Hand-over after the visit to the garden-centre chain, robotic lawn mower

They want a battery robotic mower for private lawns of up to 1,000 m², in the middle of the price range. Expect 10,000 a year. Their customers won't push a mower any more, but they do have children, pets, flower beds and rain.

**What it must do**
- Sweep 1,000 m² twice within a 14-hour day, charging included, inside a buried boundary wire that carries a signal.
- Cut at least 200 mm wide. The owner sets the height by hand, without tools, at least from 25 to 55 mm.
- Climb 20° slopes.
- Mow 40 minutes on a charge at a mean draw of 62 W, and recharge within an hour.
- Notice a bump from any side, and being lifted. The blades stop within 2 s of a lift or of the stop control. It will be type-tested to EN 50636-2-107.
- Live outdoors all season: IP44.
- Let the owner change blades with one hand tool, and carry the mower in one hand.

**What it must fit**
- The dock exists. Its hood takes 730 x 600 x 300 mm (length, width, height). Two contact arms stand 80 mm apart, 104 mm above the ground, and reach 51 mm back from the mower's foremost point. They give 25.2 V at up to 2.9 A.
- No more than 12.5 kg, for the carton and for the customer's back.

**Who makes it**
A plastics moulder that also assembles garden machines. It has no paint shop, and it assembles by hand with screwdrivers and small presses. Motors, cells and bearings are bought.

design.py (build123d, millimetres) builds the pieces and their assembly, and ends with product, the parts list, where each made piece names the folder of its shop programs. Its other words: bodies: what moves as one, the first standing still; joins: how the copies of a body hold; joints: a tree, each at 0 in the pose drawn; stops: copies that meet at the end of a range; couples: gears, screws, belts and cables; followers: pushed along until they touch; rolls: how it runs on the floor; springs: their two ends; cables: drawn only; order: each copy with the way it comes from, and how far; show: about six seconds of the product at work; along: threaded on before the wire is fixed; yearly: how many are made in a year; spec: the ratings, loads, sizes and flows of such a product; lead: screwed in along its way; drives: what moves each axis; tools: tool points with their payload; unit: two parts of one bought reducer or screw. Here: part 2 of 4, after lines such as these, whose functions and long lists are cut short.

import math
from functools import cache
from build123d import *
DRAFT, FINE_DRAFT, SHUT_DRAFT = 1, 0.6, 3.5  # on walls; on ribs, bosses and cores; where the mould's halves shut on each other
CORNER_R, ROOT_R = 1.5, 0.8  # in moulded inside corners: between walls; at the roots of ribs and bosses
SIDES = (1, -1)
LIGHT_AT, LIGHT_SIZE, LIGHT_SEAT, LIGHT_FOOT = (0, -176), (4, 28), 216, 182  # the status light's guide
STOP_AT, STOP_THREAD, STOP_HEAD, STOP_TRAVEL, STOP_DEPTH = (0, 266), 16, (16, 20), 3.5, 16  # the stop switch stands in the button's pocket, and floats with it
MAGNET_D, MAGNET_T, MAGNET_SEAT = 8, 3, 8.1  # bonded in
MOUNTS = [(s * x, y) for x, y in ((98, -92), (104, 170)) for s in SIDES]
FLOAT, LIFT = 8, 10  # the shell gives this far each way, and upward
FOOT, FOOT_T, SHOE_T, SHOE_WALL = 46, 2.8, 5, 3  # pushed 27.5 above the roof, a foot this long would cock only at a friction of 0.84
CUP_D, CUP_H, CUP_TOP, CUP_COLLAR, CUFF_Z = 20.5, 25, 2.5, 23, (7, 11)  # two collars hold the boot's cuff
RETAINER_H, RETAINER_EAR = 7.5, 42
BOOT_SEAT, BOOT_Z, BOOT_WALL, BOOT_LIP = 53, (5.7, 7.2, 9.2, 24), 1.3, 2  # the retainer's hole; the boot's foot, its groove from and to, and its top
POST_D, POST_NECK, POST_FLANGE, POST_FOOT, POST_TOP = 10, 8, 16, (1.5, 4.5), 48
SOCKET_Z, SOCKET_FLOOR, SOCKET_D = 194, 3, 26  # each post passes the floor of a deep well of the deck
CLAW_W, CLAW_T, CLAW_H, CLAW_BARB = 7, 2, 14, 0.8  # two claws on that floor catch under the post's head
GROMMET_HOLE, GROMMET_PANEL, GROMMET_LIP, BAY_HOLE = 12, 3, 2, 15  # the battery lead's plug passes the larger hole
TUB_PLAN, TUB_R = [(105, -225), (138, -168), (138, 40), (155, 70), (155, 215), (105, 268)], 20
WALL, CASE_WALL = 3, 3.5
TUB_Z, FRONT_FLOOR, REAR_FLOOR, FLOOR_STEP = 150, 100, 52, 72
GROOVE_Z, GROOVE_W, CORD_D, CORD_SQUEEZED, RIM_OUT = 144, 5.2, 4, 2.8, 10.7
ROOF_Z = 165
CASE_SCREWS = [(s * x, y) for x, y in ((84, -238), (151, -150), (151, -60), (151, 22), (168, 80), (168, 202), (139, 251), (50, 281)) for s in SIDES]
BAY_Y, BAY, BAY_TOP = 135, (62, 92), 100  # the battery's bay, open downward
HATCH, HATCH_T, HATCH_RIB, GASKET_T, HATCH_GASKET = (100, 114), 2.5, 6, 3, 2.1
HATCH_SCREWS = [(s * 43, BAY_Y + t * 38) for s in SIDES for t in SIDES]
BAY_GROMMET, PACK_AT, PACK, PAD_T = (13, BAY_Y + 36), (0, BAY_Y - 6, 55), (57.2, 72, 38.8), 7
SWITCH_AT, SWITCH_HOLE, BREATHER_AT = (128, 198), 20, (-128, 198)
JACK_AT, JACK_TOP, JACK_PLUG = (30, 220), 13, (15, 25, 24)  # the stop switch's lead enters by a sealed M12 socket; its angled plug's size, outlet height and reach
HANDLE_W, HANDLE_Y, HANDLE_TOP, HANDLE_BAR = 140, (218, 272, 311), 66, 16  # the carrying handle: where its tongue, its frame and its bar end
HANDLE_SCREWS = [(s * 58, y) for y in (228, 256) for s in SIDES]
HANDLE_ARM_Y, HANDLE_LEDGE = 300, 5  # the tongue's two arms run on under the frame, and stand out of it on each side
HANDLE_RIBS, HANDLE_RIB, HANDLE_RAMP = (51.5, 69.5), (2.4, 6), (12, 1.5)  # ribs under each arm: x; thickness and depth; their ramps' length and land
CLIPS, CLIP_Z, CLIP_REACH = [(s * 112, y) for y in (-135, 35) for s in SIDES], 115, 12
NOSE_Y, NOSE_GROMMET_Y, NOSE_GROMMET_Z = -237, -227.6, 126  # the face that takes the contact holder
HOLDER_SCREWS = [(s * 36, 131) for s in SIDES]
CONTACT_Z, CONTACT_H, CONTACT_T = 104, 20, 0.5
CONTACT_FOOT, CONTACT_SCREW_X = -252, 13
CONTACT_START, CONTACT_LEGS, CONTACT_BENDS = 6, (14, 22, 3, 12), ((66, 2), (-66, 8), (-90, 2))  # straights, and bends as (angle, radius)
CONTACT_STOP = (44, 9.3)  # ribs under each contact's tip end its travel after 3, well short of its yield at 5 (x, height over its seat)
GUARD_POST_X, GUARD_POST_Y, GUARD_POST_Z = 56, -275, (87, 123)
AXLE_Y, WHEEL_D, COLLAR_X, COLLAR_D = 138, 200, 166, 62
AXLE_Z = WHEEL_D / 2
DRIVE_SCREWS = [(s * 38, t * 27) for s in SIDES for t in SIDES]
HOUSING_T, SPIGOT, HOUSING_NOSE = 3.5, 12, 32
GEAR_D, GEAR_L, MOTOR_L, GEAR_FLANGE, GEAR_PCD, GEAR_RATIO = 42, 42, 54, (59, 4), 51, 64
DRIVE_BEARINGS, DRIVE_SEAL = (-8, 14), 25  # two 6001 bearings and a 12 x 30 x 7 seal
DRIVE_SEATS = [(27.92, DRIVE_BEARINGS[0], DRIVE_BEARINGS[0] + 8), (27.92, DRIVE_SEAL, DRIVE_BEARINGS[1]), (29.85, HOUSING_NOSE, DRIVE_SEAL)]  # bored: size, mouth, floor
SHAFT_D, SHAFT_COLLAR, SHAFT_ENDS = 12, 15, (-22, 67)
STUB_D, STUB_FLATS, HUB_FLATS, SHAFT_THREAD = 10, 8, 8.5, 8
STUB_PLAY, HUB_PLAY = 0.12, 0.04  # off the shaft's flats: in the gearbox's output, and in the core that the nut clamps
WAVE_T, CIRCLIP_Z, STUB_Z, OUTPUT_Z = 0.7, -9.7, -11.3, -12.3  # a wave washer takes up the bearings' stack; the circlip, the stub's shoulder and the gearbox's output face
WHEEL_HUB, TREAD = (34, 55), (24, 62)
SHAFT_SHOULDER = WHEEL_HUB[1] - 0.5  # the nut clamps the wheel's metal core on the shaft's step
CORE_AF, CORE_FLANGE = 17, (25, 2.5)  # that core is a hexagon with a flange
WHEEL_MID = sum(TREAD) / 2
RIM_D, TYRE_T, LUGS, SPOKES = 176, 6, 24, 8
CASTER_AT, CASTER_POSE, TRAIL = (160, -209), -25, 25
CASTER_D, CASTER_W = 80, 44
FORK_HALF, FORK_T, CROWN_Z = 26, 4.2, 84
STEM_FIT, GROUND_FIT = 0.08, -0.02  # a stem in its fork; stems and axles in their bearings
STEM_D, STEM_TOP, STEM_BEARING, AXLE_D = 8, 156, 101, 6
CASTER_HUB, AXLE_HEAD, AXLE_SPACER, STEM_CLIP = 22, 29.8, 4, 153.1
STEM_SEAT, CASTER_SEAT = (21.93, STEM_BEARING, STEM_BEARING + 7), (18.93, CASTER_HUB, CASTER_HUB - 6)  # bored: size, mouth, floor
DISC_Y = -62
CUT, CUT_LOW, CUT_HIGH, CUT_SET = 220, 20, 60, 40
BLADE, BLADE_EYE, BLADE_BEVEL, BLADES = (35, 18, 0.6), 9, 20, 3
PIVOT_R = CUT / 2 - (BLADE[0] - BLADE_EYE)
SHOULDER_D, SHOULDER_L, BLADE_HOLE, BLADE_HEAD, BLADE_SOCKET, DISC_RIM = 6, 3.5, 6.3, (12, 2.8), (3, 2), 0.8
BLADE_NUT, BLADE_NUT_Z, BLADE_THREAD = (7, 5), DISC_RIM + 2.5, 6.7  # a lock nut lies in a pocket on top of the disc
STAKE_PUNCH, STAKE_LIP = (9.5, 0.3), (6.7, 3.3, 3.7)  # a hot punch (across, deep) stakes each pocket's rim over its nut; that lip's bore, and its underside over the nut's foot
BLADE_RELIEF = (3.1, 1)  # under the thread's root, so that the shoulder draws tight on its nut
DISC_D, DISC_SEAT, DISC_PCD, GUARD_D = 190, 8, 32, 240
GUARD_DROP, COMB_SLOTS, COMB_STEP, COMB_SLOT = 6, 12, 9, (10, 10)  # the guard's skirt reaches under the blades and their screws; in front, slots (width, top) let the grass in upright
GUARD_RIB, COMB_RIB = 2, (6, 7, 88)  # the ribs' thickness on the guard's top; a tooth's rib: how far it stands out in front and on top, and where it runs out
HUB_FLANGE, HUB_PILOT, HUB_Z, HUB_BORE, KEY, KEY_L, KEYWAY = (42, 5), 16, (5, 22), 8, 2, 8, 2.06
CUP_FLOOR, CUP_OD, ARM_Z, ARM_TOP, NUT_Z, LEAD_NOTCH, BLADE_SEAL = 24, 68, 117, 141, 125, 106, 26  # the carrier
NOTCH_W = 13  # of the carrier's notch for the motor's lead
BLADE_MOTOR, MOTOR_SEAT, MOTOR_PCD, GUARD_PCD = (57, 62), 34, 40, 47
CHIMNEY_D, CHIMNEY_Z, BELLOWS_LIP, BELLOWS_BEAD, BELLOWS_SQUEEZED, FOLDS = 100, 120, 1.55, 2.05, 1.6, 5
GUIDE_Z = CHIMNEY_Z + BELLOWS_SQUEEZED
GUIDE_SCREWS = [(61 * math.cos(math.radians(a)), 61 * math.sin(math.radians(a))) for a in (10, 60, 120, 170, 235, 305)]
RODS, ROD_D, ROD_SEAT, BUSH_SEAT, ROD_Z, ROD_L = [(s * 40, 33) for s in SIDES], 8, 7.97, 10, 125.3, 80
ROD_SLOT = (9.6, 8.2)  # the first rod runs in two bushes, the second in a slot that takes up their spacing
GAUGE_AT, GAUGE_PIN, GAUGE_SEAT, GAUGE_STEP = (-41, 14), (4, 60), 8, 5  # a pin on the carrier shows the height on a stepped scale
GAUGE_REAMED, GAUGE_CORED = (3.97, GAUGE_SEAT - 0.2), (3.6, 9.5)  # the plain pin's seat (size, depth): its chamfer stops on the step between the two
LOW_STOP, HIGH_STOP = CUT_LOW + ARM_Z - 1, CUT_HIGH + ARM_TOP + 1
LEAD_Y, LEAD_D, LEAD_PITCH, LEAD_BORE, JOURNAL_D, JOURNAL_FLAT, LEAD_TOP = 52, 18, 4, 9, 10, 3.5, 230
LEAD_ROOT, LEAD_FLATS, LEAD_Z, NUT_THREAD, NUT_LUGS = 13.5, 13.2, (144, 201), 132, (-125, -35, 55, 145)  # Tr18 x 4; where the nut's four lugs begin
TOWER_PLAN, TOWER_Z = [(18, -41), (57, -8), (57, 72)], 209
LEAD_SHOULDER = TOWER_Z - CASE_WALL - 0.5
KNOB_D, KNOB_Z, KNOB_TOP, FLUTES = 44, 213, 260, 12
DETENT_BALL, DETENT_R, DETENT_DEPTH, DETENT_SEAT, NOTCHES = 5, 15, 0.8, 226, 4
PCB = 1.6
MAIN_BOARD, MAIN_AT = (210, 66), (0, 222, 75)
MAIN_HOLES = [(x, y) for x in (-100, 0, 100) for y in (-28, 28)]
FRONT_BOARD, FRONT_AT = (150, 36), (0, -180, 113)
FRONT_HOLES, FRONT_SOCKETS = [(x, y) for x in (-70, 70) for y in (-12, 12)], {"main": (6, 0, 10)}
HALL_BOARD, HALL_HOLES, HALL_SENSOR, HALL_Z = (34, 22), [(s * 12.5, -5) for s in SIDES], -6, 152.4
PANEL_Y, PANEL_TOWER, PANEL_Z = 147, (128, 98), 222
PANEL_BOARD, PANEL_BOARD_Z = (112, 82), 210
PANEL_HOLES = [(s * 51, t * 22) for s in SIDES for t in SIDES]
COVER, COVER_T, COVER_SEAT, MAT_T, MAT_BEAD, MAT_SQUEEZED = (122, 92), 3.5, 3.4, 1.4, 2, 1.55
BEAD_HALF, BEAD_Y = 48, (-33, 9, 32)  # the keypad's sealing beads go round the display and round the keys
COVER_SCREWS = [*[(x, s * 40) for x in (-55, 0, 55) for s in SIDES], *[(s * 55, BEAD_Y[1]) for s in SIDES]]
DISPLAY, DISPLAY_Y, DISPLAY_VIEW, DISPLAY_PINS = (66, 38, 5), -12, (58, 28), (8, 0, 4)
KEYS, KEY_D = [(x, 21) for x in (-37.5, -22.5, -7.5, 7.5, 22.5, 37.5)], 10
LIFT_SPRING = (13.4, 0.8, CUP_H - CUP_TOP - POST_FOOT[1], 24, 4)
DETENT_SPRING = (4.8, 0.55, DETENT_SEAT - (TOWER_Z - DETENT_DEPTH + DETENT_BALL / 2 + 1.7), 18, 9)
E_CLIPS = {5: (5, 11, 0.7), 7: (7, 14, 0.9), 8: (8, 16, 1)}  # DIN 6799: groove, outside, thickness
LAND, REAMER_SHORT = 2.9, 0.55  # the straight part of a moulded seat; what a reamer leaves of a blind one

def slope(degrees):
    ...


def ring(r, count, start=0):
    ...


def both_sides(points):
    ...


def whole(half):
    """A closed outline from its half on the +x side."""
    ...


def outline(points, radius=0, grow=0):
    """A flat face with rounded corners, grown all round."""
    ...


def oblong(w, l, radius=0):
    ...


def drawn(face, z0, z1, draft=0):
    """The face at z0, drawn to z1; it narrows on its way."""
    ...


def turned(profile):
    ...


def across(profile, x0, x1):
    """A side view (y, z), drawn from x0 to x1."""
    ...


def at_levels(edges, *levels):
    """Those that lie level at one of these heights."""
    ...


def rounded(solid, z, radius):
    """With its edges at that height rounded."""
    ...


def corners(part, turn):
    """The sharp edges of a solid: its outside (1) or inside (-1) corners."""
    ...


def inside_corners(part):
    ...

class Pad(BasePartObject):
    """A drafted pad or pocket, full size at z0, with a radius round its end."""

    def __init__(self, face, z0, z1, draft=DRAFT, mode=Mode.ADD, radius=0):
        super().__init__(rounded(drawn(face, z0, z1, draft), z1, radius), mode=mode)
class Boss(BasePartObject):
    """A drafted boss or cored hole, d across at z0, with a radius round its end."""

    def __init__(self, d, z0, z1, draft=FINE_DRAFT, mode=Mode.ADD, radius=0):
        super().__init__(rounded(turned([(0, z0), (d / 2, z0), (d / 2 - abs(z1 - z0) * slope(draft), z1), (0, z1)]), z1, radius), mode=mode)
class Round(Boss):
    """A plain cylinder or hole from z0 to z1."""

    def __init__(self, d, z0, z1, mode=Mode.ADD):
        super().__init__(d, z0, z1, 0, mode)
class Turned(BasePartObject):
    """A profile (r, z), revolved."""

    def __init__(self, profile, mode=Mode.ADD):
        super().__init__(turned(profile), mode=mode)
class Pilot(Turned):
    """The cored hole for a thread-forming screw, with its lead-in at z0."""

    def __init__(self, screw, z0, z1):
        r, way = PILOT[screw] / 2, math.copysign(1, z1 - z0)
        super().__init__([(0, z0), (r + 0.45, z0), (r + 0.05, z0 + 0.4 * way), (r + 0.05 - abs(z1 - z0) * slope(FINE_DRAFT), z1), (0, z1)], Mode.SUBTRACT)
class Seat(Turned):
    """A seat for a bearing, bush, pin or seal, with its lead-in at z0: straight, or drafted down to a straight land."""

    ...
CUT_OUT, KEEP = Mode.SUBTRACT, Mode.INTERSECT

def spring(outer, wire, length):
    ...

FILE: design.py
def make_cup():
    step = POST_FOOT[1] + LIFT
    with BuildPart() as cup:
        Pad(oblong(FOOT, FOOT, 2), 0, FOOT_T, 0)
        Boss(CUP_D, FOOT_T, CUP_H)
        Boss(CUP_COLLAR, FOOT_T, CUFF_Z[0])
        Turned([(0, CUFF_Z[1]), (CUP_COLLAR / 2, CUFF_Z[1]), (CUP_COLLAR / 2, CUFF_Z[1] + 0.8), (CUP_D / 2 - 0.5, CUFF_Z[1] + 3.5), (0, CUFF_Z[1] + 3.5)])
        Boss(POST_FLANGE + 0.6, 0, step, mode=CUT_OUT)
        Boss(14.5, step, CUP_H - CUP_TOP, mode=CUT_OUT)
        Round(POST_D + 0.25, step, CUP_H, CUT_OUT)
    return cup.part


def post_neck():
    """From, to: it takes the claws' barbs."""
    head = SOCKET_Z + CLAW_H - ROOF_Z + 0.1
    return head - 5, head


def post_profile():
    (foot, flange), r = POST_FOOT, POST_D / 2
    seat, (neck, head) = MAGNET_SEAT / 2, post_neck()
    return [(0, foot + 2), (seat, foot + 2), (seat, foot), (POST_FLANGE / 2 - 0.4, foot), (POST_FLANGE / 2, foot + 0.4), (POST_FLANGE / 2, flange), (r, flange),
            (r, CUP_H), (4, CUP_H), (4, CUP_H + 1.1), (r, CUP_H + 1.1), (r, neck), (POST_NECK / 2, neck), (POST_NECK / 2, head), (r, head), (r, head + 1), (3, POST_TOP), (0, POST_TOP)]


def make_post():
    """The shell rests on its clip, and hangs on the square shoulder under its head; its foot carries the sensor's magnet."""
    with BuildPart() as post:
        Turned(post_profile())
    return post.part


def make_lift_spring():
    return spring(*LIFT_SPRING[:3])


def make_boot():
    """Keeps dirt out of the mount. Its rim is buttoned into the retainer, and its fold centres the shell with 1.5 N a mm (50 Shore A)."""
    (foot, under, over, top), (low, high), seat, grip = BOOT_Z, CUFF_Z, BOOT_SEAT / 2, CUP_D / 2 - 0.4  # the cuff is stretched by 4%
    inner, outer = CUP_COLLAR / 2 + 0.4, seat - 1
    middle, r = (inner + outer) / 2, (outer - inner) / 2
    with BuildPart() as boot:
        with BuildSketch(Plane.XZ):
            with Locations((middle, top - r)):
                Circle(r)
                Circle(r - BOOT_WALL, mode=CUT_OUT)
                Rectangle(2 * r, r, align=(Align.CENTER, Align.MIN), mode=KEEP)
            Polygon((grip, low), (inner + BOOT_WALL, low), (inner + BOOT_WALL, top - r), (inner, top - r), (inner, high), (grip, high), align=None)
            Polygon((outer - BOOT_WALL, foot), (seat + BOOT_LIP - 1, foot), (seat + BOOT_LIP, under - 0.5), (seat + BOOT_LIP, under), (seat, under), (seat, over), (seat + BOOT_LIP, over), (seat + BOOT_LIP, over + 1),
                    (outer, over + 2), (outer, top - r), (outer - BOOT_WALL, top - r), align=None)
        revolve(axis=Axis.Z)
    return boot.part


# ================================================================ the chassis
def plan(grow):
    return outline(whole(TUB_PLAN), TUB_R, grow)


def drive_place(side):
    """On the axle at the tub's collar, z outward."""
    return Plane((side * COLLAR_X, AXLE_Y, AXLE_Z), (0, side, 0), (side, 0, 0)).location


def nose_place(x, z, y=NOSE_Y):
    """z forward."""
    return Pos(x, y, z) * Rot(90, 0, 0)


def hall_places():
    """Each Hall board lies with its sensor under a post's magnet."""
    return [Pos(x, y - HALL_SENSOR) for x, y in MOUNTS]


@cache
def tub_form(inset, radius=0):
    """The tub's outside, or what lies so far inside it, with a radius round its floors."""
    with BuildPart() as form:
        Pad(plan(CASE_WALL - inset), TUB_Z, REAR_FLOOR + inset)
        add(across([(-300, 0), (-300, FRONT_FLOOR + inset), (FLOOR_STEP - 6 + inset, FRONT_FLOOR + inset), (FLOOR_STEP + 6.5 + inset, inset)], -200, 200), mode=CUT_OUT)
        if radius:
            fillet(inside_corners(form.part), CORNER_R + inset)
            fillet(corners(form.part, 1).filter_by(lambda edge: edge.center().Z < TUB_Z - 1), radius)
    return form.part


def tub_room():
    return tub_form(CASE_WALL, CORNER_R)


def make_tub():
    flange, front, rear = GROOVE_Z - WALL, FRONT_FLOOR + CASE_WALL, REAR_FLOOR + CASE_WALL
    (cx, cy), bush_foot, bay_roof = CASTER_AT, TUB_Z - 11, BAY_TOP - CASE_WALL
    boards = [([(x + dx, y + dy) for dx, dy in holes], floor, z) for (x, y, z), holes, floor in ((MAIN_AT, MAIN_HOLES, rear), (FRONT_AT, FRONT_HOLES, front))]
    with BuildPart() as room:  # less all that stands in it
        add(tub_room())
        with Locations(*both_sides([(86, -84)])):
            Pad(oblong(2.4, 288), front - 1, front + 6, FINE_DRAFT, CUT_OUT)
        with Locations((0, -148), (0, 22)):
            Pad(oblong(290, 2.8), front - 1, front + 6, FINE_DRAFT, CUT_OUT)
        with Locations(*both_sides([(110, 92), (110, 182)])):
            Pad(oblong(96, 2.4), rear - 1, rear + 10, FINE_DRAFT, CUT_OUT)
        with Locations(*both_sides([(137, y) for y in (-148, -90, -35, 22)])):
            Pad(oblong(14, 2.8), front - 1, flange, FINE_DRAFT, CUT_OUT)
        with Locations(*[(x, y + DISC_Y) for x, y in GUIDE_SCREWS]):
            Boss(8, front, GUIDE_Z, mode=CUT_OUT)
        with Locations(*HATCH_SCREWS):
            Boss(8, rear, rear + 9.5, mode=CUT_OUT)
        with Locations(*HANDLE_SCREWS):
            Boss(9.2, rear, rear + 10.5, mode=CUT_OUT)
        for places, floor, z in boards:
            with Locations(*places):
                Boss(7, floor, z, mode=CUT_OUT)
        with Locations(*CLIPS):
            Boss(8.4, front, CLIP_Z, mode=CUT_OUT)
        fillet(corners(room.part, 1).filter_by(lambda edge: edge.center().Z < TUB_Z - 1), ROOT_R)
        with Locations((0, DISC_Y)):
            Boss(CHIMNEY_D + 2 * CASE_WALL, FRONT_FLOOR, CHIMNEY_Z, mode=CUT_OUT)
        with Locations((0, BAY_Y)):
            Pad(oblong(BAY[0] + 2 * CASE_WALL, BAY[1] + 2 * CASE_WALL, 6), REAR_FLOOR, BAY_TOP, mode=CUT_OUT)
        fillet(at_levels(corners(room.part, 1), front, rear), CORNER_R)
    with BuildPart() as bay:
        with Locations((0, BAY_Y)):
            Pad(oblong(*BAY, 3), REAR_FLOOR, bay_roof)
            with Locations((0, -37), (0, 25)):
                Pad(oblong(BAY[0], 2.4), bay_roof, PACK_AT[2] + PACK[2], 0, CUT_OUT)
        with Locations(*both_sides([(26.3, PACK_AT[1] + PACK[1] / 2 + 8.6)])):  # ribs that keep the pack from sliding
            Pad(oblong(2.2, 16.8), bay_roof, PACK_AT[2] + 8, FINE_DRAFT, CUT_OUT)
        with Locations(*both_sides([(18, PACK_AT[1] - PACK[1] / 2 - 2.6)])):
            Pad(oblong(2.6, 4.8), bay_roof, PACK_AT[2] + 8, FINE_DRAFT, CUT_OUT)
        fillet(corners(bay.part, 1).filter_by(lambda edge: edge.center().Z > REAR_FLOOR + 1), ROOT_R)
    with BuildPart() as ear:  # carries a caster's bearing and bush
        Pad(outline([(cx + 22, cy - 21), (cx - 55, cy - 9), (cx - 30, cy + 54), (cx + 14, cy + 18)], 12), TUB_Z, TUB_Z - CASE_WALL)
        with Locations(CASTER_AT):
            Boss(28.2, TUB_Z, STEM_BEARING)
            with Locations(*[Rot(0, 0, a) * Pos(27, 0) for a in (128, 172)]):
                Pad(oblong(31, 3), TUB_Z - 1, 114, FINE_DRAFT)
        fillet(inside_corners(ear.part), ROOT_R)
        with Locations(CASTER_AT):
            Turned([(0, STEM_BEARING), (10.2, STEM_BEARING), (9.7, TUB_Z - CASE_WALL), (7.2, TUB_Z - CASE_WALL), (7.1, bush_foot), (0, bush_foot)], CUT_OUT)
            Seat(*STEM_SEAT)
            Seat(10, TUB_Z, TUB_Z - 9.5)
            Round(9, bush_foot - 1, TUB_Z, CUT_OUT)
    with BuildPart() as tub:
        add(tub_form(0, 2 * CORNER_R))
        add(Solid.make_loft([Pos(0, 0, z) * plan(grow).outer_wire() for grow, z in ((1.5, flange - 1.2), (RIM_OUT - 0.16, flange), (RIM_OUT, TUB_Z))], ruled=True))
        with Locations(*map(drive_place, SIDES)):
            Boss(COLLAR_D + 8.6, -SPIGOT - 1, 0)
            with Locations(*DRIVE_SCREWS):
                Boss(9.6, -SPIGOT - 1, 0)
        with Locations(*[nose_place(*p) for p in HOLDER_SCREWS]):
            Boss(8.2, -12, 0)
        fillet(inside_corners(tub.part), CORNER_R)
        add([ear.part, ear.part.mirror(Plane.YZ)])
        with Locations(*CASE_SCREWS):
            Boss(13.4, TUB_Z, TUB_Z - CASE_WALL)
            Boss(8.8, TUB_Z, TUB_Z - 13.5)
            Pilot(4.2, TUB_Z, TUB_Z - 11.5)
        Pad(plan(CASE_WALL + GROOVE_W), TUB_Z, GROOVE_Z, mode=CUT_OUT)
        Pad(plan(CASE_WALL), GROOVE_Z, TUB_Z)
        fillet(at_levels(inside_corners(tub.part), GROOVE_Z), ROOT_R)
        with Locations(*map(drive_place, SIDES)):
            with Locations(*DRIVE_SCREWS):
                Pilot(4.2, 0, -10)
            Boss(COLLAR_D, 0, -SPIGOT - 3, mode=CUT_OUT)
            Round(COLLAR_D + 5.8, -1.55, 0, CUT_OUT)  # for a 63 x 2 O-ring
        with Locations(*[nose_place(*p) for p in HOLDER_SCREWS]):
            Pilot(3.5, 0, -10.8)
        with Locations(nose_place(0, NOSE_GROMMET_Z)):
            Round(GROMMET_HOLE, -15, 0, CUT_OUT)
            Round(18, NOSE_Y - NOSE_GROMMET_Y, 0, CUT_OUT)
        add([room.part, bay.part], mode=CUT_OUT)
        with Locations((0, DISC_Y)):
            Boss(CHIMNEY_D, FRONT_FLOOR, CHIMNEY_Z, mode=CUT_OUT)
            with Locations(*GUIDE_SCREWS):
                Pilot(3.5, GUIDE_Z, front + 0.5)
        with Locations(BAY_GROMMET):
            Round(BAY_HOLE, bay_roof, BAY_TOP, CUT_OUT)
            Round(BAY_HOLE + 5, bay_roof + GROMMET_PANEL, BAY_TOP, CUT_OUT)
        with Locations(*HATCH_SCREWS):
            Pilot(3.5, REAR_FLOOR, rear + 7.2)
        with Locations(*HANDLE_SCREWS):
            Pilot(4.2, REAR_FLOOR, rear + 8)
        for places, floor, z in boards:
            with Locations(*places):
                Pilot(2.9, z, floor + 0.5)
        with Locations(*CLIPS):
            Pilot(3.5, CLIP_Z, front)
        with Locations(SWITCH_AT):
            Round(SWITCH_HOLE + 4, REAR_FLOOR + 2.4, rear, CUT_OUT)
            Round(SWITCH_HOLE, REAR_FLOOR, rear, CUT_OUT)
        with Locations(BREATHER_AT):
            Round(GROMMET_HOLE, REAR_FLOOR, rear, CUT_OUT)
    return tub.part


def make_handle():
    """A ribbed tongue under the tub's floor, and behind the tub a hollow frame whose bar the fingers hook round."""
    (front, frame, back), foot, half = HANDLE_Y, REAR_FLOOR - CASE_WALL, HANDLE_W / 2
    inner, bar = half - HANDLE_BAR, back - HANDLE_BAR
    grip = lambda grow: outline(whole([(inner, bar), (inner, frame), (half, frame), (half, back)]), 6, grow)
    (thick, deep), (ramp, land), start, end = HANDLE_RIB, HANDLE_RAMP, front + WALL, bar - WALL
    ramps = across([(start, foot), (start, foot - land), (start + ramp, foot - deep), (end - ramp, foot - deep), (end, foot - land), (end, foot)], -thick, thick)
    rib = drawn(Pos(0, (start + end) / 2) * oblong(thick, end - start), foot, foot - deep, FINE_DRAFT) & ramps
    with BuildPart() as handle:
        Pad(grip(0), foot, HANDLE_TOP)
        fillet(handle.edges().group_by(Axis.Z)[-1], 4)
        Pad(outline(whole([(half + HANDLE_LEDGE, front), (half + HANDLE_LEDGE, HANDLE_ARM_Y), (inner - HANDLE_LEDGE, HANDLE_ARM_Y), (inner - HANDLE_LEDGE, frame - 2)]), 3), foot, REAR_FLOOR)
        fillet(at_levels(inside_corners(handle.part), REAR_FLOOR), CORNER_R)
        Pad(grip(-WALL), foot, HANDLE_TOP - WALL, mode=CUT_OUT)
        with Locations((0, bar + HANDLE_BAR / 2)), GridLocations(inner / 2, 1, 4, 1):
            Pad(oblong(2.4, HANDLE_BAR - WALL), HANDLE_TOP - WALL, foot, FINE_DRAFT)
        fillet(inside_corners(handle.part).filter_by(lambda edge: edge.center().Z > REAR_FLOOR + 1), CORNER_R)
        with Locations(*both_sides([(x, 0) for x in HANDLE_RIBS])):
            add(rib)
        fillet(at_levels(inside_corners(handle.part), foot), ROOT_R)
        with Locations(*HANDLE_SCREWS):
            Boss(4.7, foot, REAR_FLOOR, mode=CUT_OUT)
    return handle.part


def make_cord():
    path = Pos(0, 0, GROOVE_Z + CORD_D / 2) * plan(CASE_WALL + GROOVE_W / 2).outer_wire()
    with BuildPart() as cord:
        with BuildSketch(Plane(path @ 0, z_dir=path % 0)):
            Circle(CORD_D / 2)
        sweep(path=path)
    return cord.part

def make_upper_chassis():
    under, tower, panel = ROOF_Z - CASE_WALL, TOWER_Z - CASE_WALL, PANEL_Z - CASE_WALL
    height_tower = lambda grow: Pos(0, DISC_Y) * outline(whole(TOWER_PLAN), 10, grow)
    panel_tower = lambda grow: Pos(0, PANEL_Y) * oblong(PANEL_TOWER[0] + 2 * grow, PANEL_TOWER[1] + 2 * grow, 7 + grow)
    ears, rods = [(x, y + s * RETAINER_EAR) for x, y in MOUNTS for s in SIDES], [(x, DISC_Y + y) for x, y in RODS]
    halls = [place * Pos(*hole) for place in hall_places() for hole in HALL_HOLES]
    with BuildPart() as upper:
        Pad(plan(CASE_WALL + GROOVE_W - 1), TUB_Z, GROOVE_Z + CORD_SQUEEZED)  # the tongue that presses the cord
        Pad(plan(CASE_WALL + 1), GROOVE_Z + CORD_SQUEEZED, TUB_Z, mode=CUT_OUT)
        Pad(plan(RIM_OUT), TUB_Z, TUB_Z + CASE_WALL)
        Pad(plan(CASE_WALL), TUB_Z, ROOF_Z, radius=2 * CORNER_R)
        Pad(height_tower(0.8), under, TOWER_Z)
        Pad(panel_tower(1), under, PANEL_Z)
        fillet(at_levels(inside_corners(upper.part), TUB_Z + CASE_WALL, ROOF_Z), CORNER_R)
        fillet(at_levels(inside_corners(upper.part), TUB_Z), 0.5)
        with Locations(*CASE_SCREWS):
            Boss(13.4, TUB_Z, TUB_Z + CASE_WALL)
            Round(4.6, TUB_Z, TUB_Z + CASE_WALL, CUT_OUT)
        Pad(plan(0), TUB_Z, under, mode=CUT_OUT, radius=CORNER_R)
        Pad(height_tower(0.8 - CASE_WALL), under, tower, mode=CUT_OUT, radius=CORNER_R)
        Pad(panel_tower(1 - CASE_WALL), under, panel, mode=CUT_OUT)
        with Locations((0, -150), (0, 30)):
            Pad(oblong(279, 2.4), under, under - 6, FINE_DRAFT)
        with Locations(*both_sides([(72, 15)])):
            Pad(oblong(2.4, 480), under, under - 5, FINE_DRAFT)
        with Locations(*ears):
            Boss(8, under, under - 10)
        with Locations(*halls):
            Boss(6.6, under, HALL_Z + PCB)
        with Locations(*rods):
            Boss(14, tower, HIGH_STOP)
        with Locations((0, PANEL_Y)):
            with Locations(*PANEL_HOLES):
                Boss(6.6, panel, PANEL_BOARD_Z + PCB)
            with Locations(*COVER_SCREWS):
                Boss(6.6, panel, panel - 5.5)
        fillet(inside_corners(upper.part).filter_by(lambda edge: edge.center().Z > TUB_Z + CASE_WALL), ROOT_R)
        with Locations(*ears):
            Pilot(3.5, ROOF_Z, under - 7.8)
        with Locations(*halls):
            Pilot(2.9, HALL_Z + PCB, under + 1.2)
        with Locations(LIGHT_AT):
            Round(GROMMET_HOLE, under, ROOF_Z, CUT_OUT)
            Round(17, under, ROOF_Z - GROMMET_PANEL, CUT_OUT)
        with Locations(JACK_AT):
            Boss(STOP_THREAD + 0.3, under, ROOF_Z, mode=CUT_OUT)
        with Locations(Pos(0, DISC_Y) * Pos(*GAUGE_AT)):
            Round(GROMMET_HOLE, tower, TOWER_Z, CUT_OUT)
            Round(17, tower, TOWER_Z - GROMMET_PANEL, CUT_OUT)
            for k, cut in enumerate(range(CUT_LOW, CUT_HIGH + 1, GAUGE_STEP)):  # the scale: the pin's top is level with one step for each height
                with Locations((-10.2, k)):
                    Pad(oblong(3, 19 - 2 * k), TOWER_Z, cut + ARM_TOP - GAUGE_SEAT + GAUGE_PIN[1], FINE_DRAFT)
        with Locations(*rods):
            Seat(ROD_D + 0.5, HIGH_STOP, tower + 0.5, 0.8)  # backs the rods up without straining them
        with Locations((0, DISC_Y + LEAD_Y)):
            Boss(19, TOWER_Z, KNOB_Z - 0.4)
            Round(JOURNAL_D + 3.3, KNOB_Z - 3.1, KNOB_Z, CUT_OUT)  # for a 10 x 2 O-ring
            Round(JOURNAL_D + 0.3, tower, KNOB_Z, CUT_OUT)
            with Locations(*ring(DETENT_R, NOTCHES)):
                Turned([(0, TOWER_Z - DETENT_DEPTH), (0.9, TOWER_Z - DETENT_DEPTH), (2.3, TOWER_Z), (0, TOWER_Z)], CUT_OUT)
        with Locations((0, PANEL_Y)):
            with Locations(*PANEL_HOLES):
                Pilot(2.9, PANEL_BOARD_Z + PCB, panel + 1.7)
            with Locations(*COVER_SCREWS):
                Pilot(2.9, PANEL_Z, panel - 3.6)
            with Locations(*KEYS):
                Boss(KEY_D + 3, panel, PANEL_Z, mode=CUT_OUT)
            with Locations((0, DISPLAY_Y)):
                Pad(oblong(*DISPLAY_VIEW, 2), panel, PANEL_Z, 0, CUT_OUT)
    return upper.part


def make_keypad():
    """Seals the panel; its keys reach down to the board's switches."""
    with BuildPart() as mat:
        Pad(oblong(*COVER, 6), 0, MAT_T, 0)
        with Locations((0, (BEAD_Y[0] + BEAD_Y[2]) / 2)):
            Pad(oblong(2 * BEAD_HALF + 1.3, BEAD_Y[2] - BEAD_Y[0] + 1.3, 4.6), MAT_T, MAT_BEAD, 35)
        for front, back in zip(BEAD_Y, BEAD_Y[1:]):
            with Locations((0, (front + back) / 2)):
                Pad(oblong(2 * BEAD_HALF - 0.5, back - front - 0.5, 4), MAT_BEAD, MAT_T, 35, CUT_OUT)
        with Locations(*COVER_SCREWS):
            Round(7, 0, MAT_T, CUT_OUT)
        with Locations((0, DISPLAY_Y)):
            Pad(oblong(*DISPLAY_VIEW, 2), 0, MAT_T, 0, CUT_OUT)
        with Locations(*KEYS):
            Turned([(0, -5.9), (2, -5.9), (2.2, 0), (KEY_D / 2, 0), (KEY_D / 2 - 0.3, 6), (KEY_D / 2 - 1.1, 6.8), (0, 6.8)])
    return mat.part


def make_panel_cover():
    with BuildPart() as cover:
        Pad(oblong(*COVER, 6), MAT_SQUEEZED, MAT_SQUEEZED + COVER_T)
        with Locations(*COVER_SCREWS):
            Boss(6.6, MAT_SQUEEZED, 0)
            Boss(3.3, 0, COVER_SEAT, mode=CUT_OUT)
            Round(6, COVER_SEAT, MAT_SQUEEZED + COVER_T, CUT_OUT)
        with Locations(*KEYS):
            Boss(KEY_D + 1, MAT_SQUEEZED, MAT_SQUEEZED + COVER_T, mode=CUT_OUT)
    return cover.part


def make_hatch():
    """Drawn from the tub's underside."""
    under = -HATCH_GASKET - HATCH_T
    with BuildPart() as hatch:
        Pad(oblong(*HATCH, 8), -HATCH_GASKET, under)
        with GridLocations(23.5, 1, 4, 1):  # the outer ribs lie over the gasket
            Pad(oblong(2.2, HATCH[1] - 8), under, under - HATCH_RIB, FINE_DRAFT)
        with GridLocations(1, 33.4, 1, 4):
            Pad(oblong(HATCH[0] - 12, 2.2), under, under - HATCH_RIB, FINE_DRAFT)
        fillet(inside_corners(hatch.part), ROOT_R)
        Pad(oblong(BAY[0] - 0.6, BAY[1] - 0.6, 3), -HATCH_GASKET, 2)  # locates in the bay, and holds gasket and pad
        Pad(oblong(BAY[0] - 4.6, BAY[1] - 4.6, 2), 2, -HATCH_GASKET, mode=CUT_OUT)
        with Locations(*[(x, y - BAY_Y) for x, y in HATCH_SCREWS]):
            Boss(7.6, -HATCH_GASKET, 0)
            Boss(4, under, 0, mode=CUT_OUT)
    return hatch.part


def make_hatch_gasket():
    with BuildPart() as gasket:
        Pad(oblong(BAY[0] + 15, BAY[1] + 16, 7), 0, GASKET_T, 0)
        Pad(oblong(BAY[0] - 0.5, BAY[1] - 0.5, 3), 0, GASKET_T, 0, CUT_OUT)
    return gasket.part


def make_battery_pad():
    with BuildPart() as pad:
        Pad(oblong(BAY[0] - 4.8, BAY[1] - 4.8, 4), 0, PAD_T, 0)
    return pad.part


def make_contact_holder():
    """x as on the mower, y up, z forward from the tub's bosses."""
    foot, (low, high), reach = NOSE_Y - CONTACT_FOOT, GUARD_POST_Z, NOSE_Y - GUARD_POST_Y
    with BuildPart() as holder:
        with Locations((0, low + 24)):
            Pad(oblong(2 * GUARD_POST_X + 18, 54, 6), 0, WALL)
        with Locations((0, CONTACT_Z - 1)):
            Pad(oblong(46, CONTACT_H + 5, 2), 0, foot)
            Pad(oblong(41, CONTACT_H, 1.5), 0, foot - 2.5, mode=CUT_OUT)
            Pad(oblong(2.4, CONTACT_H + 2), 0, foot + 7, FINE_DRAFT)  # keeps the poles apart
        with Locations(*both_sides([(CONTACT_SCREW_X, CONTACT_Z)])):
            Boss(8, foot - 1, foot - 9.5)
        with Locations(*both_sides([(CONTACT_STOP[0], CONTACT_Z + s * CONTACT_H / 4) for s in SIDES])):
            Pad(oblong(13, 2.6), 0, foot + CONTACT_STOP[1], FINE_DRAFT)
        with Locations(*both_sides([(GUARD_POST_X, (low + high) / 2)])):
            Pad(oblong(15, high - low, 5), 0, reach)
            Pad(oblong(10, high - low - 5, 2.5), 0, reach - 2.5, mode=CUT_OUT, radius=CORNER_R)
        fillet(inside_corners(holder.part), ROOT_R)
        with Locations(*both_sides([(CONTACT_SCREW_X, CONTACT_Z - CONTACT_H / 2 - 1.2)])):  # rails that keep the contacts square
            Pad(oblong(14, 2.2), foot, foot + 1.5, 0)
        with Locations(*both_sides([(CONTACT_SCREW_X, CONTACT_Z)])):
            Round(4, foot, foot - 7.5, CUT_OUT)  # for an M3 heat-set insert
        with Locations((0, NOSE_GROMMET_Z + 0.5)):
            Pad(oblong(26, 13, 4), 0, WALL, 0, CUT_OUT)
        with Locations(*HOLDER_SCREWS):
            Round(3.9, 0, WALL, CUT_OUT)
    return holder.part


def make_contact():
    """A bowed strip, drawn round its screw: x outward, z forward."""
    at, way, edges = Vector(CONTACT_START - CONTACT_SCREW_X, 0, CONTACT_T / 2), 0, []
    along = lambda a: Vector(math.cos(math.radians(a)), 0, math.sin(math.radians(a)))
    for leg, (angle, radius) in zip(CONTACT_LEGS, [*CONTACT_BENDS, (0, 0)]):
        edges.append(Edge.make_line(at, at := at + along(way) * leg))
        if angle:
            chord = 2 * (radius + CONTACT_T / 2) * math.sin(math.radians(abs(angle) / 2))
            edges.append(Edge.make_tangent_arc(at, along(way), at := at + along(way + angle / 2) * chord))
            way += angle
    with BuildPart() as contact:
        with BuildSketch(Plane(edges[0] @ 0, (0, 1, 0), (1, 0, 0))):
            Rectangle(CONTACT_H, CONTACT_T)
        sweep(path=Wire(edges))
        Round(3.2, 0, CONTACT_T, CUT_OUT)
    return contact.part


# ================================================================ wheel drives, z outward from the tub's collar
def make_drive_housing():
    (inner, outer), spigot = DRIVE_BEARINGS, COLLAR_D - 0.6
    with BuildPart() as housing:
        Pad(oblong(92, 70, 8), 0, HOUSING_T)
        Boss(spigot, 0, -SPIGOT)
        Boss(spigot - 6, -SPIGOT, 0, mode=CUT_OUT)
        Boss(34.8, 0, -SPIGOT)
        Boss(35, HOUSING_T, HOUSING_NOSE)
        with PolarLocations(GEAR_PCD / 2, 4, 45):
            Boss(7.6, 0, -SPIGOT)
        with PolarLocations(23, 4):
            Pad(oblong(12, 2.4), 0, 2 - SPIGOT, FINE_DRAFT)
        with BuildPart() as webs:
            with PolarLocations(25, 6, 0):
                Pad(oblong(18, 2.6), HOUSING_T, 20, FINE_DRAFT)
            Turned([(0, HOUSING_T), (33, HOUSING_T), (33, HOUSING_T + 2), (17, 20), (0, 20)], KEEP)
        fillet(inside_corners(housing.part).filter_by(lambda edge: edge.center().Z < 19), ROOT_R)
        with PolarLocations(GEAR_PCD / 2, 4, 45):
            Pilot(3.5, -SPIGOT, -0.5)
        Boss(26.4, outer, inner, mode=CUT_OUT)
        Boss(28.4, -SPIGOT, inner, mode=CUT_OUT)  # takes the gearbox's pilot
        for seat in DRIVE_SEATS:
            Seat(*seat, 0.2)
        with Locations(*DRIVE_SCREWS):
            Boss(4.7, HOUSING_T, 0, mode=CUT_OUT)
    return housing.part


def shaft_profile():
    (start, end), r, stub = SHAFT_ENDS, SHAFT_D / 2, STUB_D / 2 - 0.02
    collar, step, hub = DRIVE_BEARINGS[1] + 8, WHEEL_HUB[0], SHAFT_SHOULDER
    return [(0, start), (stub - 0.5, start), (stub, start + 0.5), (stub, STUB_Z), (r - 0.4, STUB_Z), (r, STUB_Z + 0.4), (r, CIRCLIP_Z), (5.75, CIRCLIP_Z), (5.75, CIRCLIP_Z + 1.1), (r, CIRCLIP_Z + 1.1),
            (r, collar), (SHAFT_COLLAR / 2, collar), (SHAFT_COLLAR / 2, collar + 2), (r, collar + 2), (r, step - 0.3), (r - 0.3, step), (stub, step), (stub, hub - 0.5), (stub - 0.5, hub), (3.1, hub), (3.1, hub + 2),
            (SHAFT_THREAD / 2, hub + 2), (SHAFT_THREAD / 2, end - 0.8), (SHAFT_THREAD / 2 - 0.8, end), (0, end)]


def shaft_flats():
    """Across flats, from, to: in the gearbox's output, and in the wheel's core."""
    return [(STUB_FLATS - STUB_PLAY, SHAFT_ENDS[0], STUB_Z), (HUB_FLATS - HUB_PLAY, WHEEL_HUB[0], SHAFT_SHOULDER)]


def make_wheel_shaft():
    with BuildPart() as shaft:
        Turned(shaft_profile())
        for flats, start, end in shaft_flats():
            with Locations(*both_sides([(flats / 2 + 2, 0)])):
                Pad(oblong(4, SHAFT_D), start, end, 0, CUT_OUT)
    return shaft.part


def flatted(d, flats):
    with BuildSketch() as hole:
        Circle(d / 2)
        Rectangle(flats, d + 1, mode=KEEP)
    return hole.face()


def hexagon(flats, radius=0):
    return outline(ring(flats / math.sqrt(3), 6), radius)


def core_bore():
    return flatted(STUB_D + 0.02, HUB_FLATS + 0.02)


def make_wheel_core():
    """Takes the shaft's flats and the nut's clamp in metal, and drives the wheel by its hexagon."""
    (foot, top), (flange, thick) = WHEEL_HUB, CORE_FLANGE
    with BuildPart() as core:
        Round(flange, foot, foot + thick)
        Pad(hexagon(CORE_AF, 1), foot + thick, top, 0)
        Pad(core_bore(), foot, top, 0, CUT_OUT)
    return core.part


def wheel_form(grow):
    """The rim's crowned outside, grown all round."""
    (inner, outer), r = TREAD, RIM_D / 2 + grow
    lean = (outer - inner) / 2 * slope(DRAFT)
    return turned([(0, inner), (r - lean, inner), (r, WHEEL_MID), (r - lean, outer), (0, outer)])


def make_wheel():
    web, hub = (WHEEL_MID - WALL / 2, WHEEL_MID + WALL / 2), (WHEEL_HUB[0] + CORE_FLANGE[1], WHEEL_HUB[1])
    with BuildPart() as wheel:
        add(wheel_form(0))
        for edge, face, end in zip(TREAD, web, hub):
            Boss(RIM_D - 2 * CASE_WALL, edge, face, DRAFT, CUT_OUT, CORNER_R)
            Boss(CORE_FLANGE[0], face, end)
            with PolarLocations(RIM_D / 4 + 3, SPOKES):
                Pad(oblong(RIM_D / 2 - 10, 2.6), face, end + math.copysign(1, face - end), FINE_DRAFT)
        fillet(inside_corners(wheel.part), ROOT_R)
        with PolarLocations(0, SPOKES, 180 / SPOKES):
            Pad(outline([(36, -5), (76, -20), (76, 20), (36, 5)], 4), *web, 0, CUT_OUT)
        Pad(hexagon(CORE_AF - 0.06, 1), *hub, 0, CUT_OUT)  # tight on the core
    return wheel.part


def make_tyre():
    with BuildPart() as tyre:
        for k, edge in enumerate(TREAD):  # two rows of lugs, half a pitch apart
            with PolarLocations(WHEEL_D / 2 - 4, LUGS, k * 180 / LUGS):
                Pad(outline([(-4, -5.5), (4, -3), (4, 3), (-4, 5.5)]), WHEEL_MID, edge)
        Round(WHEEL_D, *TREAD, KEEP)
        add(wheel_form(TYRE_T))
        add(wheel_form(0), mode=CUT_OUT)
    return tyre.part


# ================================================================ casters: the wheel trails toward +y
def make_fork():
    top, axle, outer = CROWN_Z + FORK_T, CASTER_D / 2, FORK_HALF + FORK_T
    with BuildPart() as fork:
        with Locations((0, TRAIL - 13)):
            Pad(oblong(2 * outer, 52, 3), top, axle - 12, FINE_DRAFT)
        with BuildSketch(Plane.YZ):
            Polygon((-20, top), (-20, CROWN_Z), (-12, CROWN_Z), (TRAIL - 7.5, axle - 6.6), (TRAIL + 10, axle), (TRAIL + 14, CROWN_Z), (TRAIL + 14, top), align=None)
            with Locations((TRAIL, axle)):
                Circle(10)
        extrude(amount=outer + 1, both=True, mode=KEEP)
        Pad(oblong(2 * FORK_HALF + 0.4, 140), axle - 13, CROWN_Z, FINE_DRAFT, CUT_OUT)
        Boss(15.6, top, STEM_BEARING - 1)
        Boss(12, STEM_BEARING - 1, STEM_BEARING)  # bears on the bearing's inner ring
        with BuildPart() as ribs:
            with PolarLocations(18, 4, 0, 240):
                Pad(oblong(24, 2.8), top, STEM_BEARING - 2, FINE_DRAFT)
            Turned([(0, top), (28, top), (28, top + 1), (7, STEM_BEARING - 3), (0, STEM_BEARING - 3)], KEEP)
        Seat(STEM_D, CROWN_Z, STEM_BEARING)
        with Locations(Pos(0, TRAIL, axle) * Rot(0, 90, 0)):
            Round(AXLE_D + 0.05, -outer, outer, CUT_OUT)
    return fork.part


def pin_profile(d, head, end, groove, clip):
    """A headed pin from z = 0, with the groove for an E-clip (its diameter and thickness)."""
    r, (across_head, high), (floor, thick) = d / 2, head, clip
    return [(0, -high), (across_head / 2 - 0.4, -high), (across_head / 2, 0.4 - high), (across_head / 2, 0), (r, 0), (r, groove), (floor / 2, groove), (floor / 2, groove + thick + 0.05),
            (r, groove + thick + 0.05), (r, end - 0.5), (r - 0.5, end), (0, end)]


def stem_profile():
    pin, seat, step = pin_profile(STEM_D + GROUND_FIT, (14, 2.4), STEM_TOP - CROWN_Z, STEM_CLIP - CROWN_Z, E_CLIPS[7][::2]), (STEM_D + STEM_FIT) / 2, STEM_BEARING - CROWN_Z - 1
    return [*pin[:4], (seat, 0), (seat, step), (pin[4][0], step), *pin[5:]]


def axle_profile():
    return pin_profile(AXLE_D + GROUND_FIT, (10, 2), 2 * AXLE_HEAD + 3, 2 * AXLE_HEAD + 0.05, E_CLIPS[5][::2])


def make_stem():
    with BuildPart() as stem:
        Turned(stem_profile())
    return stem.part


def make_axle():
    with BuildPart() as axle:
        Turned(axle_profile())
    return axle.part


def make_caster_wheel():
    r, half = CASTER_D / 2, CASTER_W / 2
    with BuildPart() as wheel:
        with BuildSketch(Plane.XZ) as section:
            Polygon((8.5, 0), (r, 0), (r - 0.5, half - 5), (r - 2.6, half), (r - 4.2, half), (r - 4.6, 1.5), (12.9, 1.5), (12.6, CASTER_HUB), (8.8, CASTER_HUB), align=None)
            fillet(section.vertices().filter_by(lambda v: v.X > r - 1 and v.Y > 1), 8)
        revolve(axis=Axis.Z)
        Seat(*CASTER_SEAT)
        with PolarLocations(24.5, 6):
            Pad(oblong(25, 2.2), 1, half - 6, FINE_DRAFT)
        mirror(about=Plane.XY)
    return wheel.part


# ================================================================ the cutting unit, z from the blades' plane
def cup_form(inset=0):
    return turned([(0, CUP_FLOOR + inset), (CUP_OD / 2 - inset - (ARM_TOP - CUP_FLOOR - inset) * slope(FINE_DRAFT), CUP_FLOOR + inset), (CUP_OD / 2 - inset, ARM_TOP), (0, ARM_TOP)])


def notch_lip():
    """A lip round the lead's notch, which leans out so that the mould's halves shut on a slope there."""
    foot = LEAD_NOTCH - WALL
    r = CUP_OD / 2 - (ARM_TOP - foot) * slope(FINE_DRAFT)
    cone = turned([(0, foot), (r, foot), (r + (ARM_TOP - foot) * slope(SHUT_DRAFT), ARM_TOP), (0, ARM_TOP)])
    return cone & drawn(Pos(CUP_OD / 2, 0) * oblong(20, NOTCH_W + 2 * WALL), ARM_TOP, foot, 3)


def thread_groove(start, degrees, play=0):
    """A stretch of the height screw's groove, which passes +x at z = 0; with play, of the nut's thread that runs in it."""
    root, out = LEAD_ROOT / 2 + play, LEAD_D / 2 + 1
    half = lambda r: LEAD_PITCH / 4 + (r - LEAD_D / 2 + LEAD_PITCH / 4) * slope(15) - play
    section = Face(Wire.make_polygon([(r, 0, s * half(r)) for r, s in ((root, -1), (out, -1), (out, 1), (root, 1))]))
    path = Wire([Edge.make_helix(LEAD_PITCH, LEAD_PITCH * degrees / 360, root)])
    return Pos(0, 0, LEAD_PITCH * start / 360) * Rot(0, 0, start) * Solid.sweep(section, path, is_frenet=True)


def make_carrier():
    floor, middle = CUP_FLOOR + WALL, (ARM_Z + ARM_TOP) / 2
    with BuildPart() as carrier:
        add(cup_form())
        Pad(outline(whole([(28, -14), (51, 26), (48, 43), (10, LEAD_Y + 15)]), 6), ARM_TOP, ARM_TOP - WALL)
        for x, y in (*RODS, (0, LEAD_Y)):
            with Locations(Rot(0, 0, math.degrees(math.atan2(y, x))) * Pos(38.5, 0)):
                Pad(oblong(13, 2.8), ARM_TOP - 1, NUT_Z + 1, FINE_DRAFT)
        with Locations(*RODS):
            Boss(17, ARM_TOP, ARM_Z)
        with Locations((0, LEAD_Y)):
            Boss(LEAD_D + 7, ARM_TOP, NUT_Z)
        fillet(inside_corners(carrier.part), ROOT_R)
        add(notch_lip())
        for end in (ARM_TOP, ARM_Z):
            with Locations(RODS[0]):
                Seat(BUSH_SEAT, end, middle)
            with Locations(RODS[1]):
                Pad(oblong(*ROD_SLOT, 3), middle, end, -FINE_DRAFT, CUT_OUT)
        with Locations(GAUGE_AT):
            Boss(9.4, ARM_TOP, ARM_TOP - GAUGE_CORED[1] - 2.5)
            Seat(GAUGE_REAMED[0], ARM_TOP, ARM_TOP - GAUGE_REAMED[1])
            Boss(GAUGE_CORED[0], ARM_TOP - GAUGE_REAMED[1], ARM_TOP - GAUGE_CORED[1], mode=CUT_OUT)
        with Locations((0, LEAD_Y)):
            for end in (ARM_TOP, NUT_Z):
                Boss(LEAD_D + 0.7, end, NUT_THREAD, mode=CUT_OUT)
            with Locations((0, 0, NUT_THREAD)):  # one turn of thread, in lugs that two cores can form
                add([thread_groove(start, 70, 0.2) for start in NUT_LUGS])
        add(rounded(cup_form(WALL), floor, CORNER_R), mode=CUT_OUT)
        with Locations((CUP_OD / 2, 0)):
            Pad(oblong(20, NOTCH_W), ARM_TOP, LEAD_NOTCH, 3, CUT_OUT, CORNER_R)  # for the motor's lead
        Boss(28, floor, MOTOR_SEAT)
        with Locations(*ring(MOTOR_PCD / 2, 4)):
            Boss(9, floor, MOTOR_SEAT)
        with Locations(*ring(GUARD_PCD / 2, 4, 45)):
            Boss(7.5, floor, MOTOR_SEAT - 0.4)
        fillet(at_levels(inside_corners(carrier.part), floor), 0.7)
        Seat(21.95, MOTOR_SEAT, BLADE_SEAL, 0.4, LAND)
        Round(12, CUP_FLOOR, floor, CUT_OUT)
        with Locations(*ring(MOTOR_PCD / 2, 4)):
            Boss(4.5, CUP_FLOOR, MOTOR_SEAT, mode=CUT_OUT)
        with Locations(*ring(GUARD_PCD / 2, 4, 45)):
            Pilot(3.5, CUP_FLOOR, MOTOR_SEAT - 2.2)
    return carrier.part


def make_guide():
    """Clamps the bellows on the tub's chimney, and carries the rods and the height screw; z as on the mower."""
    top = GUIDE_Z + WALL
    with BuildPart() as guide:
        with BuildSketch(Plane.XY.offset(GUIDE_Z)):
            Circle(CHIMNEY_D / 2 + 7)
            with Locations(*GUIDE_SCREWS):
                Circle(6.5)
            with Locations(*RODS, (0, LEAD_Y)):
                Circle(10)
        extrude(amount=WALL)
        Boss(CUP_OD + 9, top, top + 6)
        Boss(CUP_OD + 4, GUIDE_Z, top + 6, mode=CUT_OUT)
        with Locations(*RODS):
            Boss(15, top, LOW_STOP)
            Seat(ROD_SEAT, LOW_STOP, ROD_Z + REAMER_SHORT)
            Round(ROD_SEAT - 0.42, ROD_Z, LOW_STOP, CUT_OUT)
        with Locations((0, LEAD_Y)):
            Boss(LEAD_BORE - 0.3, top, top + 8)
            Boss(4.6, top + 8, top, mode=CUT_OUT)
        with Locations(*GUIDE_SCREWS):
            Round(3.9, GUIDE_Z, top, CUT_OUT)
    return guide.part


def lead_bore():
    """What the height screw's lower core forms."""
    foot, shoulder = GUIDE_Z + WALL, LEAD_SHOULDER
    return turned([(0, foot), (LEAD_BORE / 2, foot), (3.6, shoulder - 3), (1.8, shoulder - 3), (1.7, KNOB_Z), (0, KNOB_Z)])


def make_height_screw():
    foot, shoulder, r = GUIDE_Z + WALL, LEAD_SHOULDER, JOURNAL_D / 2
    (low, high), core = LEAD_Z, LEAD_FLATS / 2 - 0.2
    with BuildPart() as screw:
        Turned([(0, foot), (core, foot), (core, low), (LEAD_D / 2, low + 2), (LEAD_D / 2, shoulder), (r, shoulder), (r, LEAD_TOP - 0.6), (r - 0.6, LEAD_TOP), (0, LEAD_TOP)])
        with PolarLocations(LEAD_FLATS / 2, 2, 90):  # flats at the parting free the thread from the mould
            Pad(outline([(0, 0), (-0.14, -8), (4, -8), (4, 8), (-0.14, 8)]), low, high, 0, CUT_OUT)
        with Locations(*[Pos(0, 0, CUT_SET + NUT_THREAD + k * LEAD_PITCH / 2) * Rot(0, 0, 180 * k) for k in range(-14, 14)]):
            add(thread_groove(-88, 176), mode=CUT_OUT)
        with Locations((JOURNAL_FLAT + 2, 0)):
            Pad(oblong(4, JOURNAL_D), KNOB_Z, LEAD_TOP, 0, CUT_OUT)
        add(lead_bore(), mode=CUT_OUT)
        Pilot(3.5, LEAD_TOP, KNOB_Z + 2)
    return screw.part


def make_knob():
    foot, under = TOWER_Z + 1, KNOB_TOP - 2.5
    with BuildSketch() as keyed:
        Circle(JOURNAL_D / 2 + 0.2)
        with Locations((JOURNAL_FLAT + 2.2, 0)):
            Rectangle(4, JOURNAL_D, mode=CUT_OUT)
    with BuildPart() as room:
        Boss(KNOB_D - 4.5, foot, under, DRAFT, radius=CORNER_R)
        Boss(15, under, KNOB_Z, mode=CUT_OUT)
        with Locations((DETENT_R + 5, 0)):
            Pad(oblong(19.6, 9.6, 4.5), under, foot, FINE_DRAFT, CUT_OUT)
    with BuildPart() as knob:
        Boss(KNOB_D + 1.5, foot, KNOB_TOP, DRAFT)
        chamfer(knob.edges().group_by(Axis.Z)[-1], 1)
        with PolarLocations(KNOB_D / 2 + 4.2, FLUTES, 15):
            Boss(10.6, KNOB_TOP, foot + 14, 2, CUT_OUT)
        add(room.part, mode=CUT_OUT)
        fillet(inside_corners(knob.part).filter_by(lambda edge: edge.center().Z > LEAD_TOP), ROOT_R)
        with Locations((DETENT_R, 0)):
            Boss(DETENT_BALL + 0.45, foot, DETENT_SEAT, mode=CUT_OUT)
            Boss(3.8, DETENT_SEAT, under, mode=CUT_OUT)
        Pad(keyed.face(), KNOB_Z, LEAD_TOP, FINE_DRAFT, CUT_OUT)
        Boss(9.4, KNOB_TOP, LEAD_TOP + 2.5, mode=CUT_OUT, radius=ROOT_R)
        Round(3.9, LEAD_TOP, KNOB_TOP, CUT_OUT)
    return knob.part


def make_detent_spring():
    return spring(*DETENT_SPRING[:3])


def bellows_profile():
    """The bellows' inside and outside from the bottom up, as it hangs at the set height; z as on the mower."""
    foot, root, crest, wall = CUT_SET + CUP_FLOOR - BELLOWS_SQUEEZED, CUP_OD / 2 + 2, CHIMNEY_D / 2 - 4, 2.2
    pitch = (CHIMNEY_Z - foot - BELLOWS_LIP) / (2 * FOLDS - 1)
    folds = [((root, crest)[k % 2], foot + BELLOWS_LIP + k * pitch) for k in range(2 * FOLDS)]
    inside = [(29.5, foot), (29.5, foot + BELLOWS_LIP), *folds, (crest, CHIMNEY_Z + BELLOWS_LIP)]
    outside = [(root + wall, foot), *[(r + wall, z) for r, z in folds], (CHIMNEY_D / 2 + 5, CHIMNEY_Z), (CHIMNEY_D / 2 + 5, CHIMNEY_Z + BELLOWS_LIP)]
    return inside, outside


def make_bellows():
    inside, outside = bellows_profile()
    with BuildPart() as bellows:
        Turned([*outside, *inside[::-1]])
        for r, z in ((inside[0][0] + 1.7, inside[0][1]), ((CHIMNEY_D + CASE_WALL) / 2, CHIMNEY_Z)):  # a sealing bead on each lip
            Turned([(r - 0.9, z + BELLOWS_LIP), (r - 0.2, z + BELLOWS_BEAD), (r + 0.2, z + BELLOWS_BEAD), (r + 0.9, z + BELLOWS_LIP)])
    return bellows.part


def guard_skirt():
    """The outside of the guard's skirt, from the top down. It leans, since the mould's halves shut on it in the comb's slots."""
    r, seat = GUARD_D / 2, CUP_FLOOR - BELLOWS_SQUEEZED
    top = r - (seat - 3.6 + GUARD_DROP) * slope(SHUT_DRAFT)
    return [(top - 3.6, seat), (top, seat - 3.6), (r, -GUARD_DROP)]

def make_guard():
    r, seat = GUARD_D / 2, CUP_FLOOR - BELLOWS_SQUEEZED
    under, comb, top = seat - 2.5, COMB_SLOTS * COMB_STEP, guard_skirt()[1][0]
    ahead, high, end = COMB_RIB
    with BuildPart() as rib:  # backs a tooth, and carries its knocks over the shoulder into the top
        with Locations((0, (end + r + ahead) / 2)):
            Pad(oblong(GUARD_RIB + 2 * (seat + GUARD_DROP) * slope(FINE_DRAFT), r + ahead - end), -GUARD_DROP, seat + high, FINE_DRAFT)
        add(across([(r - 2.4, -GUARD_DROP), (r + high, -GUARD_DROP), (r + high, seat), (r, seat + high), (end + 2 * high, seat + high), (end, seat + 1.5), (end, seat - 1), (top - 3.6, seat - 1), (top - 1, under - 2.1)],
                   -GUARD_RIB, GUARD_RIB), mode=KEEP)
    with BuildPart() as guard:
        Turned([(11, CUP_FLOOR), (29, CUP_FLOOR), (29, seat), *guard_skirt(), (r - 2.8, -GUARD_DROP), (top - 2.8, under - 2.1), (top - 4.9, under), (34.2, under), (34, 12), (32, 12),
                (31.8, under), (27.4, under), (27.4, CUP_FLOOR - 2.5), (11, CUP_FLOOR - 2.5)])
        fillet(at_levels(inside_corners(guard.part), under, under - 2.1), CORNER_R)
        with PolarLocations(0, COMB_SLOTS + 1, 180 - comb / 2, comb + COMB_STEP):
            add(rib.part)
        with PolarLocations(83, 12):
            Pad(oblong(60, GUARD_RIB), seat, seat + 4, FINE_DRAFT)
        roots = inside_corners(guard.part).filter_by(GeomType.CIRCLE, reverse=True)
        fillet(roots - roots.filter_by_position(Axis.Z, under, seat - 1), ROOT_R)  # but for the short ones across the shoulder
        with PolarLocations(r, COMB_SLOTS, -90 - (comb - COMB_STEP) / 2, comb):
            Pad(oblong(14, COMB_SLOT[0]), -GUARD_DROP, COMB_SLOT[1], 3, CUT_OUT, CORNER_R)
        with Locations(*ring(MOTOR_PCD / 2, 4)):
            Round(8.6, CUP_FLOOR - 2.5, CUP_FLOOR, CUT_OUT)
        with Locations(*ring(GUARD_PCD / 2, 4, 45)):
            Round(3.9, CUP_FLOOR - 2.5, CUP_FLOOR, CUT_OUT)
    return guard.part


def hub_profile():
    (foot, top), r, flange = HUB_Z, HUB_PILOT / 2 - 0.02, DISC_SEAT + HUB_FLANGE[1]
    return [(0, foot), (r - 0.5, foot), (r, foot + 0.5), (r, DISC_SEAT), (HUB_FLANGE[0] / 2, DISC_SEAT), (HUB_FLANGE[0] / 2, flange), (r, flange), (r, top), (0, top)]


def make_hub():
    with BuildPart() as hub:
        Turned(hub_profile())
        Round(HUB_BORE, *HUB_Z, CUT_OUT)
        with Locations((HUB_BORE / 2 - 0.5, 0)):
            Pad(oblong(3, KEYWAY), *HUB_Z, 0, CUT_OUT)  # keyway to DIN 6885
        with Locations(*ring(DISC_PCD / 2, 3, 60)):
            Round(4, *HUB_Z, CUT_OUT)  # M4
    return hub.part


def make_disc(staked=True):
    """Its lock nuts are heat-staked in, so that they stay while the blades are changed with the mower on its back."""
    r, under, boss = DISC_D / 2, DISC_SEAT - WALL, DISC_RIM + 7.5
    (punch, sunk), (bore, outer, inner) = STAKE_PUNCH, STAKE_LIP
    with BuildPart() as disc:
        Turned([(HUB_PILOT / 2 + 0.05, under), (40, under), (72, DISC_RIM), (r, DISC_RIM), (r - 0.1, boss - 1), (r - 2.5, boss - 1), (r - 2.6, DISC_RIM + WALL), (72, DISC_RIM + WALL), (40, DISC_SEAT),
                (30.1, DISC_SEAT), (30, 16), (28, 16), (27.9, DISC_SEAT), (HUB_PILOT / 2 + 0.05, DISC_SEAT)])  # its collar and the guard's form a labyrinth
        with PolarLocations(66.5, 2 * BLADES, 30):
            Pad(oblong(53, 2.2), DISC_RIM + WALL - 0.5, boss - 1.5, FINE_DRAFT)
        Turned([(0, 0), (72, 0), (72, DISC_RIM), (40, under), (0, under)], CUT_OUT)
        with PolarLocations(PIVOT_R, BLADES):
            Boss(13, DISC_RIM + 1, boss)
            Round(SHOULDER_D + 0.1, DISC_RIM, boss, CUT_OUT)
            Pad(hexagon(BLADE_NUT[0]), BLADE_NUT_Z, boss, 0, CUT_OUT)
            if staked:
                Turned([(bore / 2, boss), (bore / 2, BLADE_NUT_Z + inner), (0.6 * BLADE_NUT[0], BLADE_NUT_Z + outer), (0.6 * BLADE_NUT[0], boss)])
                Round(punch, boss - sunk, boss, CUT_OUT)
        with Locations(*ring(DISC_PCD / 2, 3, 60)):
            Round(4.4, under, DISC_SEAT, CUT_OUT)
    return disc.part


def make_blade():
    length, width, thick = BLADE
    with BuildPart() as blade:
        with Locations((length / 2 - BLADE_EYE, 0)):
            Pad(oblong(length, width, 0.5), 0, thick, 0)
        Round(BLADE_HOLE, 0, thick, CUT_OUT)
        for s in SIDES:  # both long edges are ground
            add(across([(s * width / 2, 0), (s * (width / 2 + 1), 1), (s * (width / 2 - 1 / slope(BLADE_BEVEL)), 1)], -length, length), mode=CUT_OUT)
    return blade.part


def blade_screw_profile():
    (head, high), (neck, relief), r = BLADE_HEAD, BLADE_RELIEF, SHOULDER_D / 2
    return [(0, -SHOULDER_L - high), (head / 2 - 1, -SHOULDER_L - high), (head / 2, 1 - SHOULDER_L - high), (head / 2, -SHOULDER_L), (r, -SHOULDER_L), (r, 0), (neck / 2, 0), (neck / 2, relief), (2, relief), (2, BLADE_THREAD - 0.4), (1.6, BLADE_THREAD), (0, BLADE_THREAD)]


def make_blade_screw():
    with BuildPart() as screw:
        Turned(blade_screw_profile())  # M4
        with BuildSketch(Plane.XY.offset(-SHOULDER_L - BLADE_HEAD[1])):
            RegularPolygon(BLADE_SOCKET[0] / 2, 6, major_radius=False)
        extrude(amount=BLADE_SOCKET[1], mode=CUT_OUT)
    return screw.part
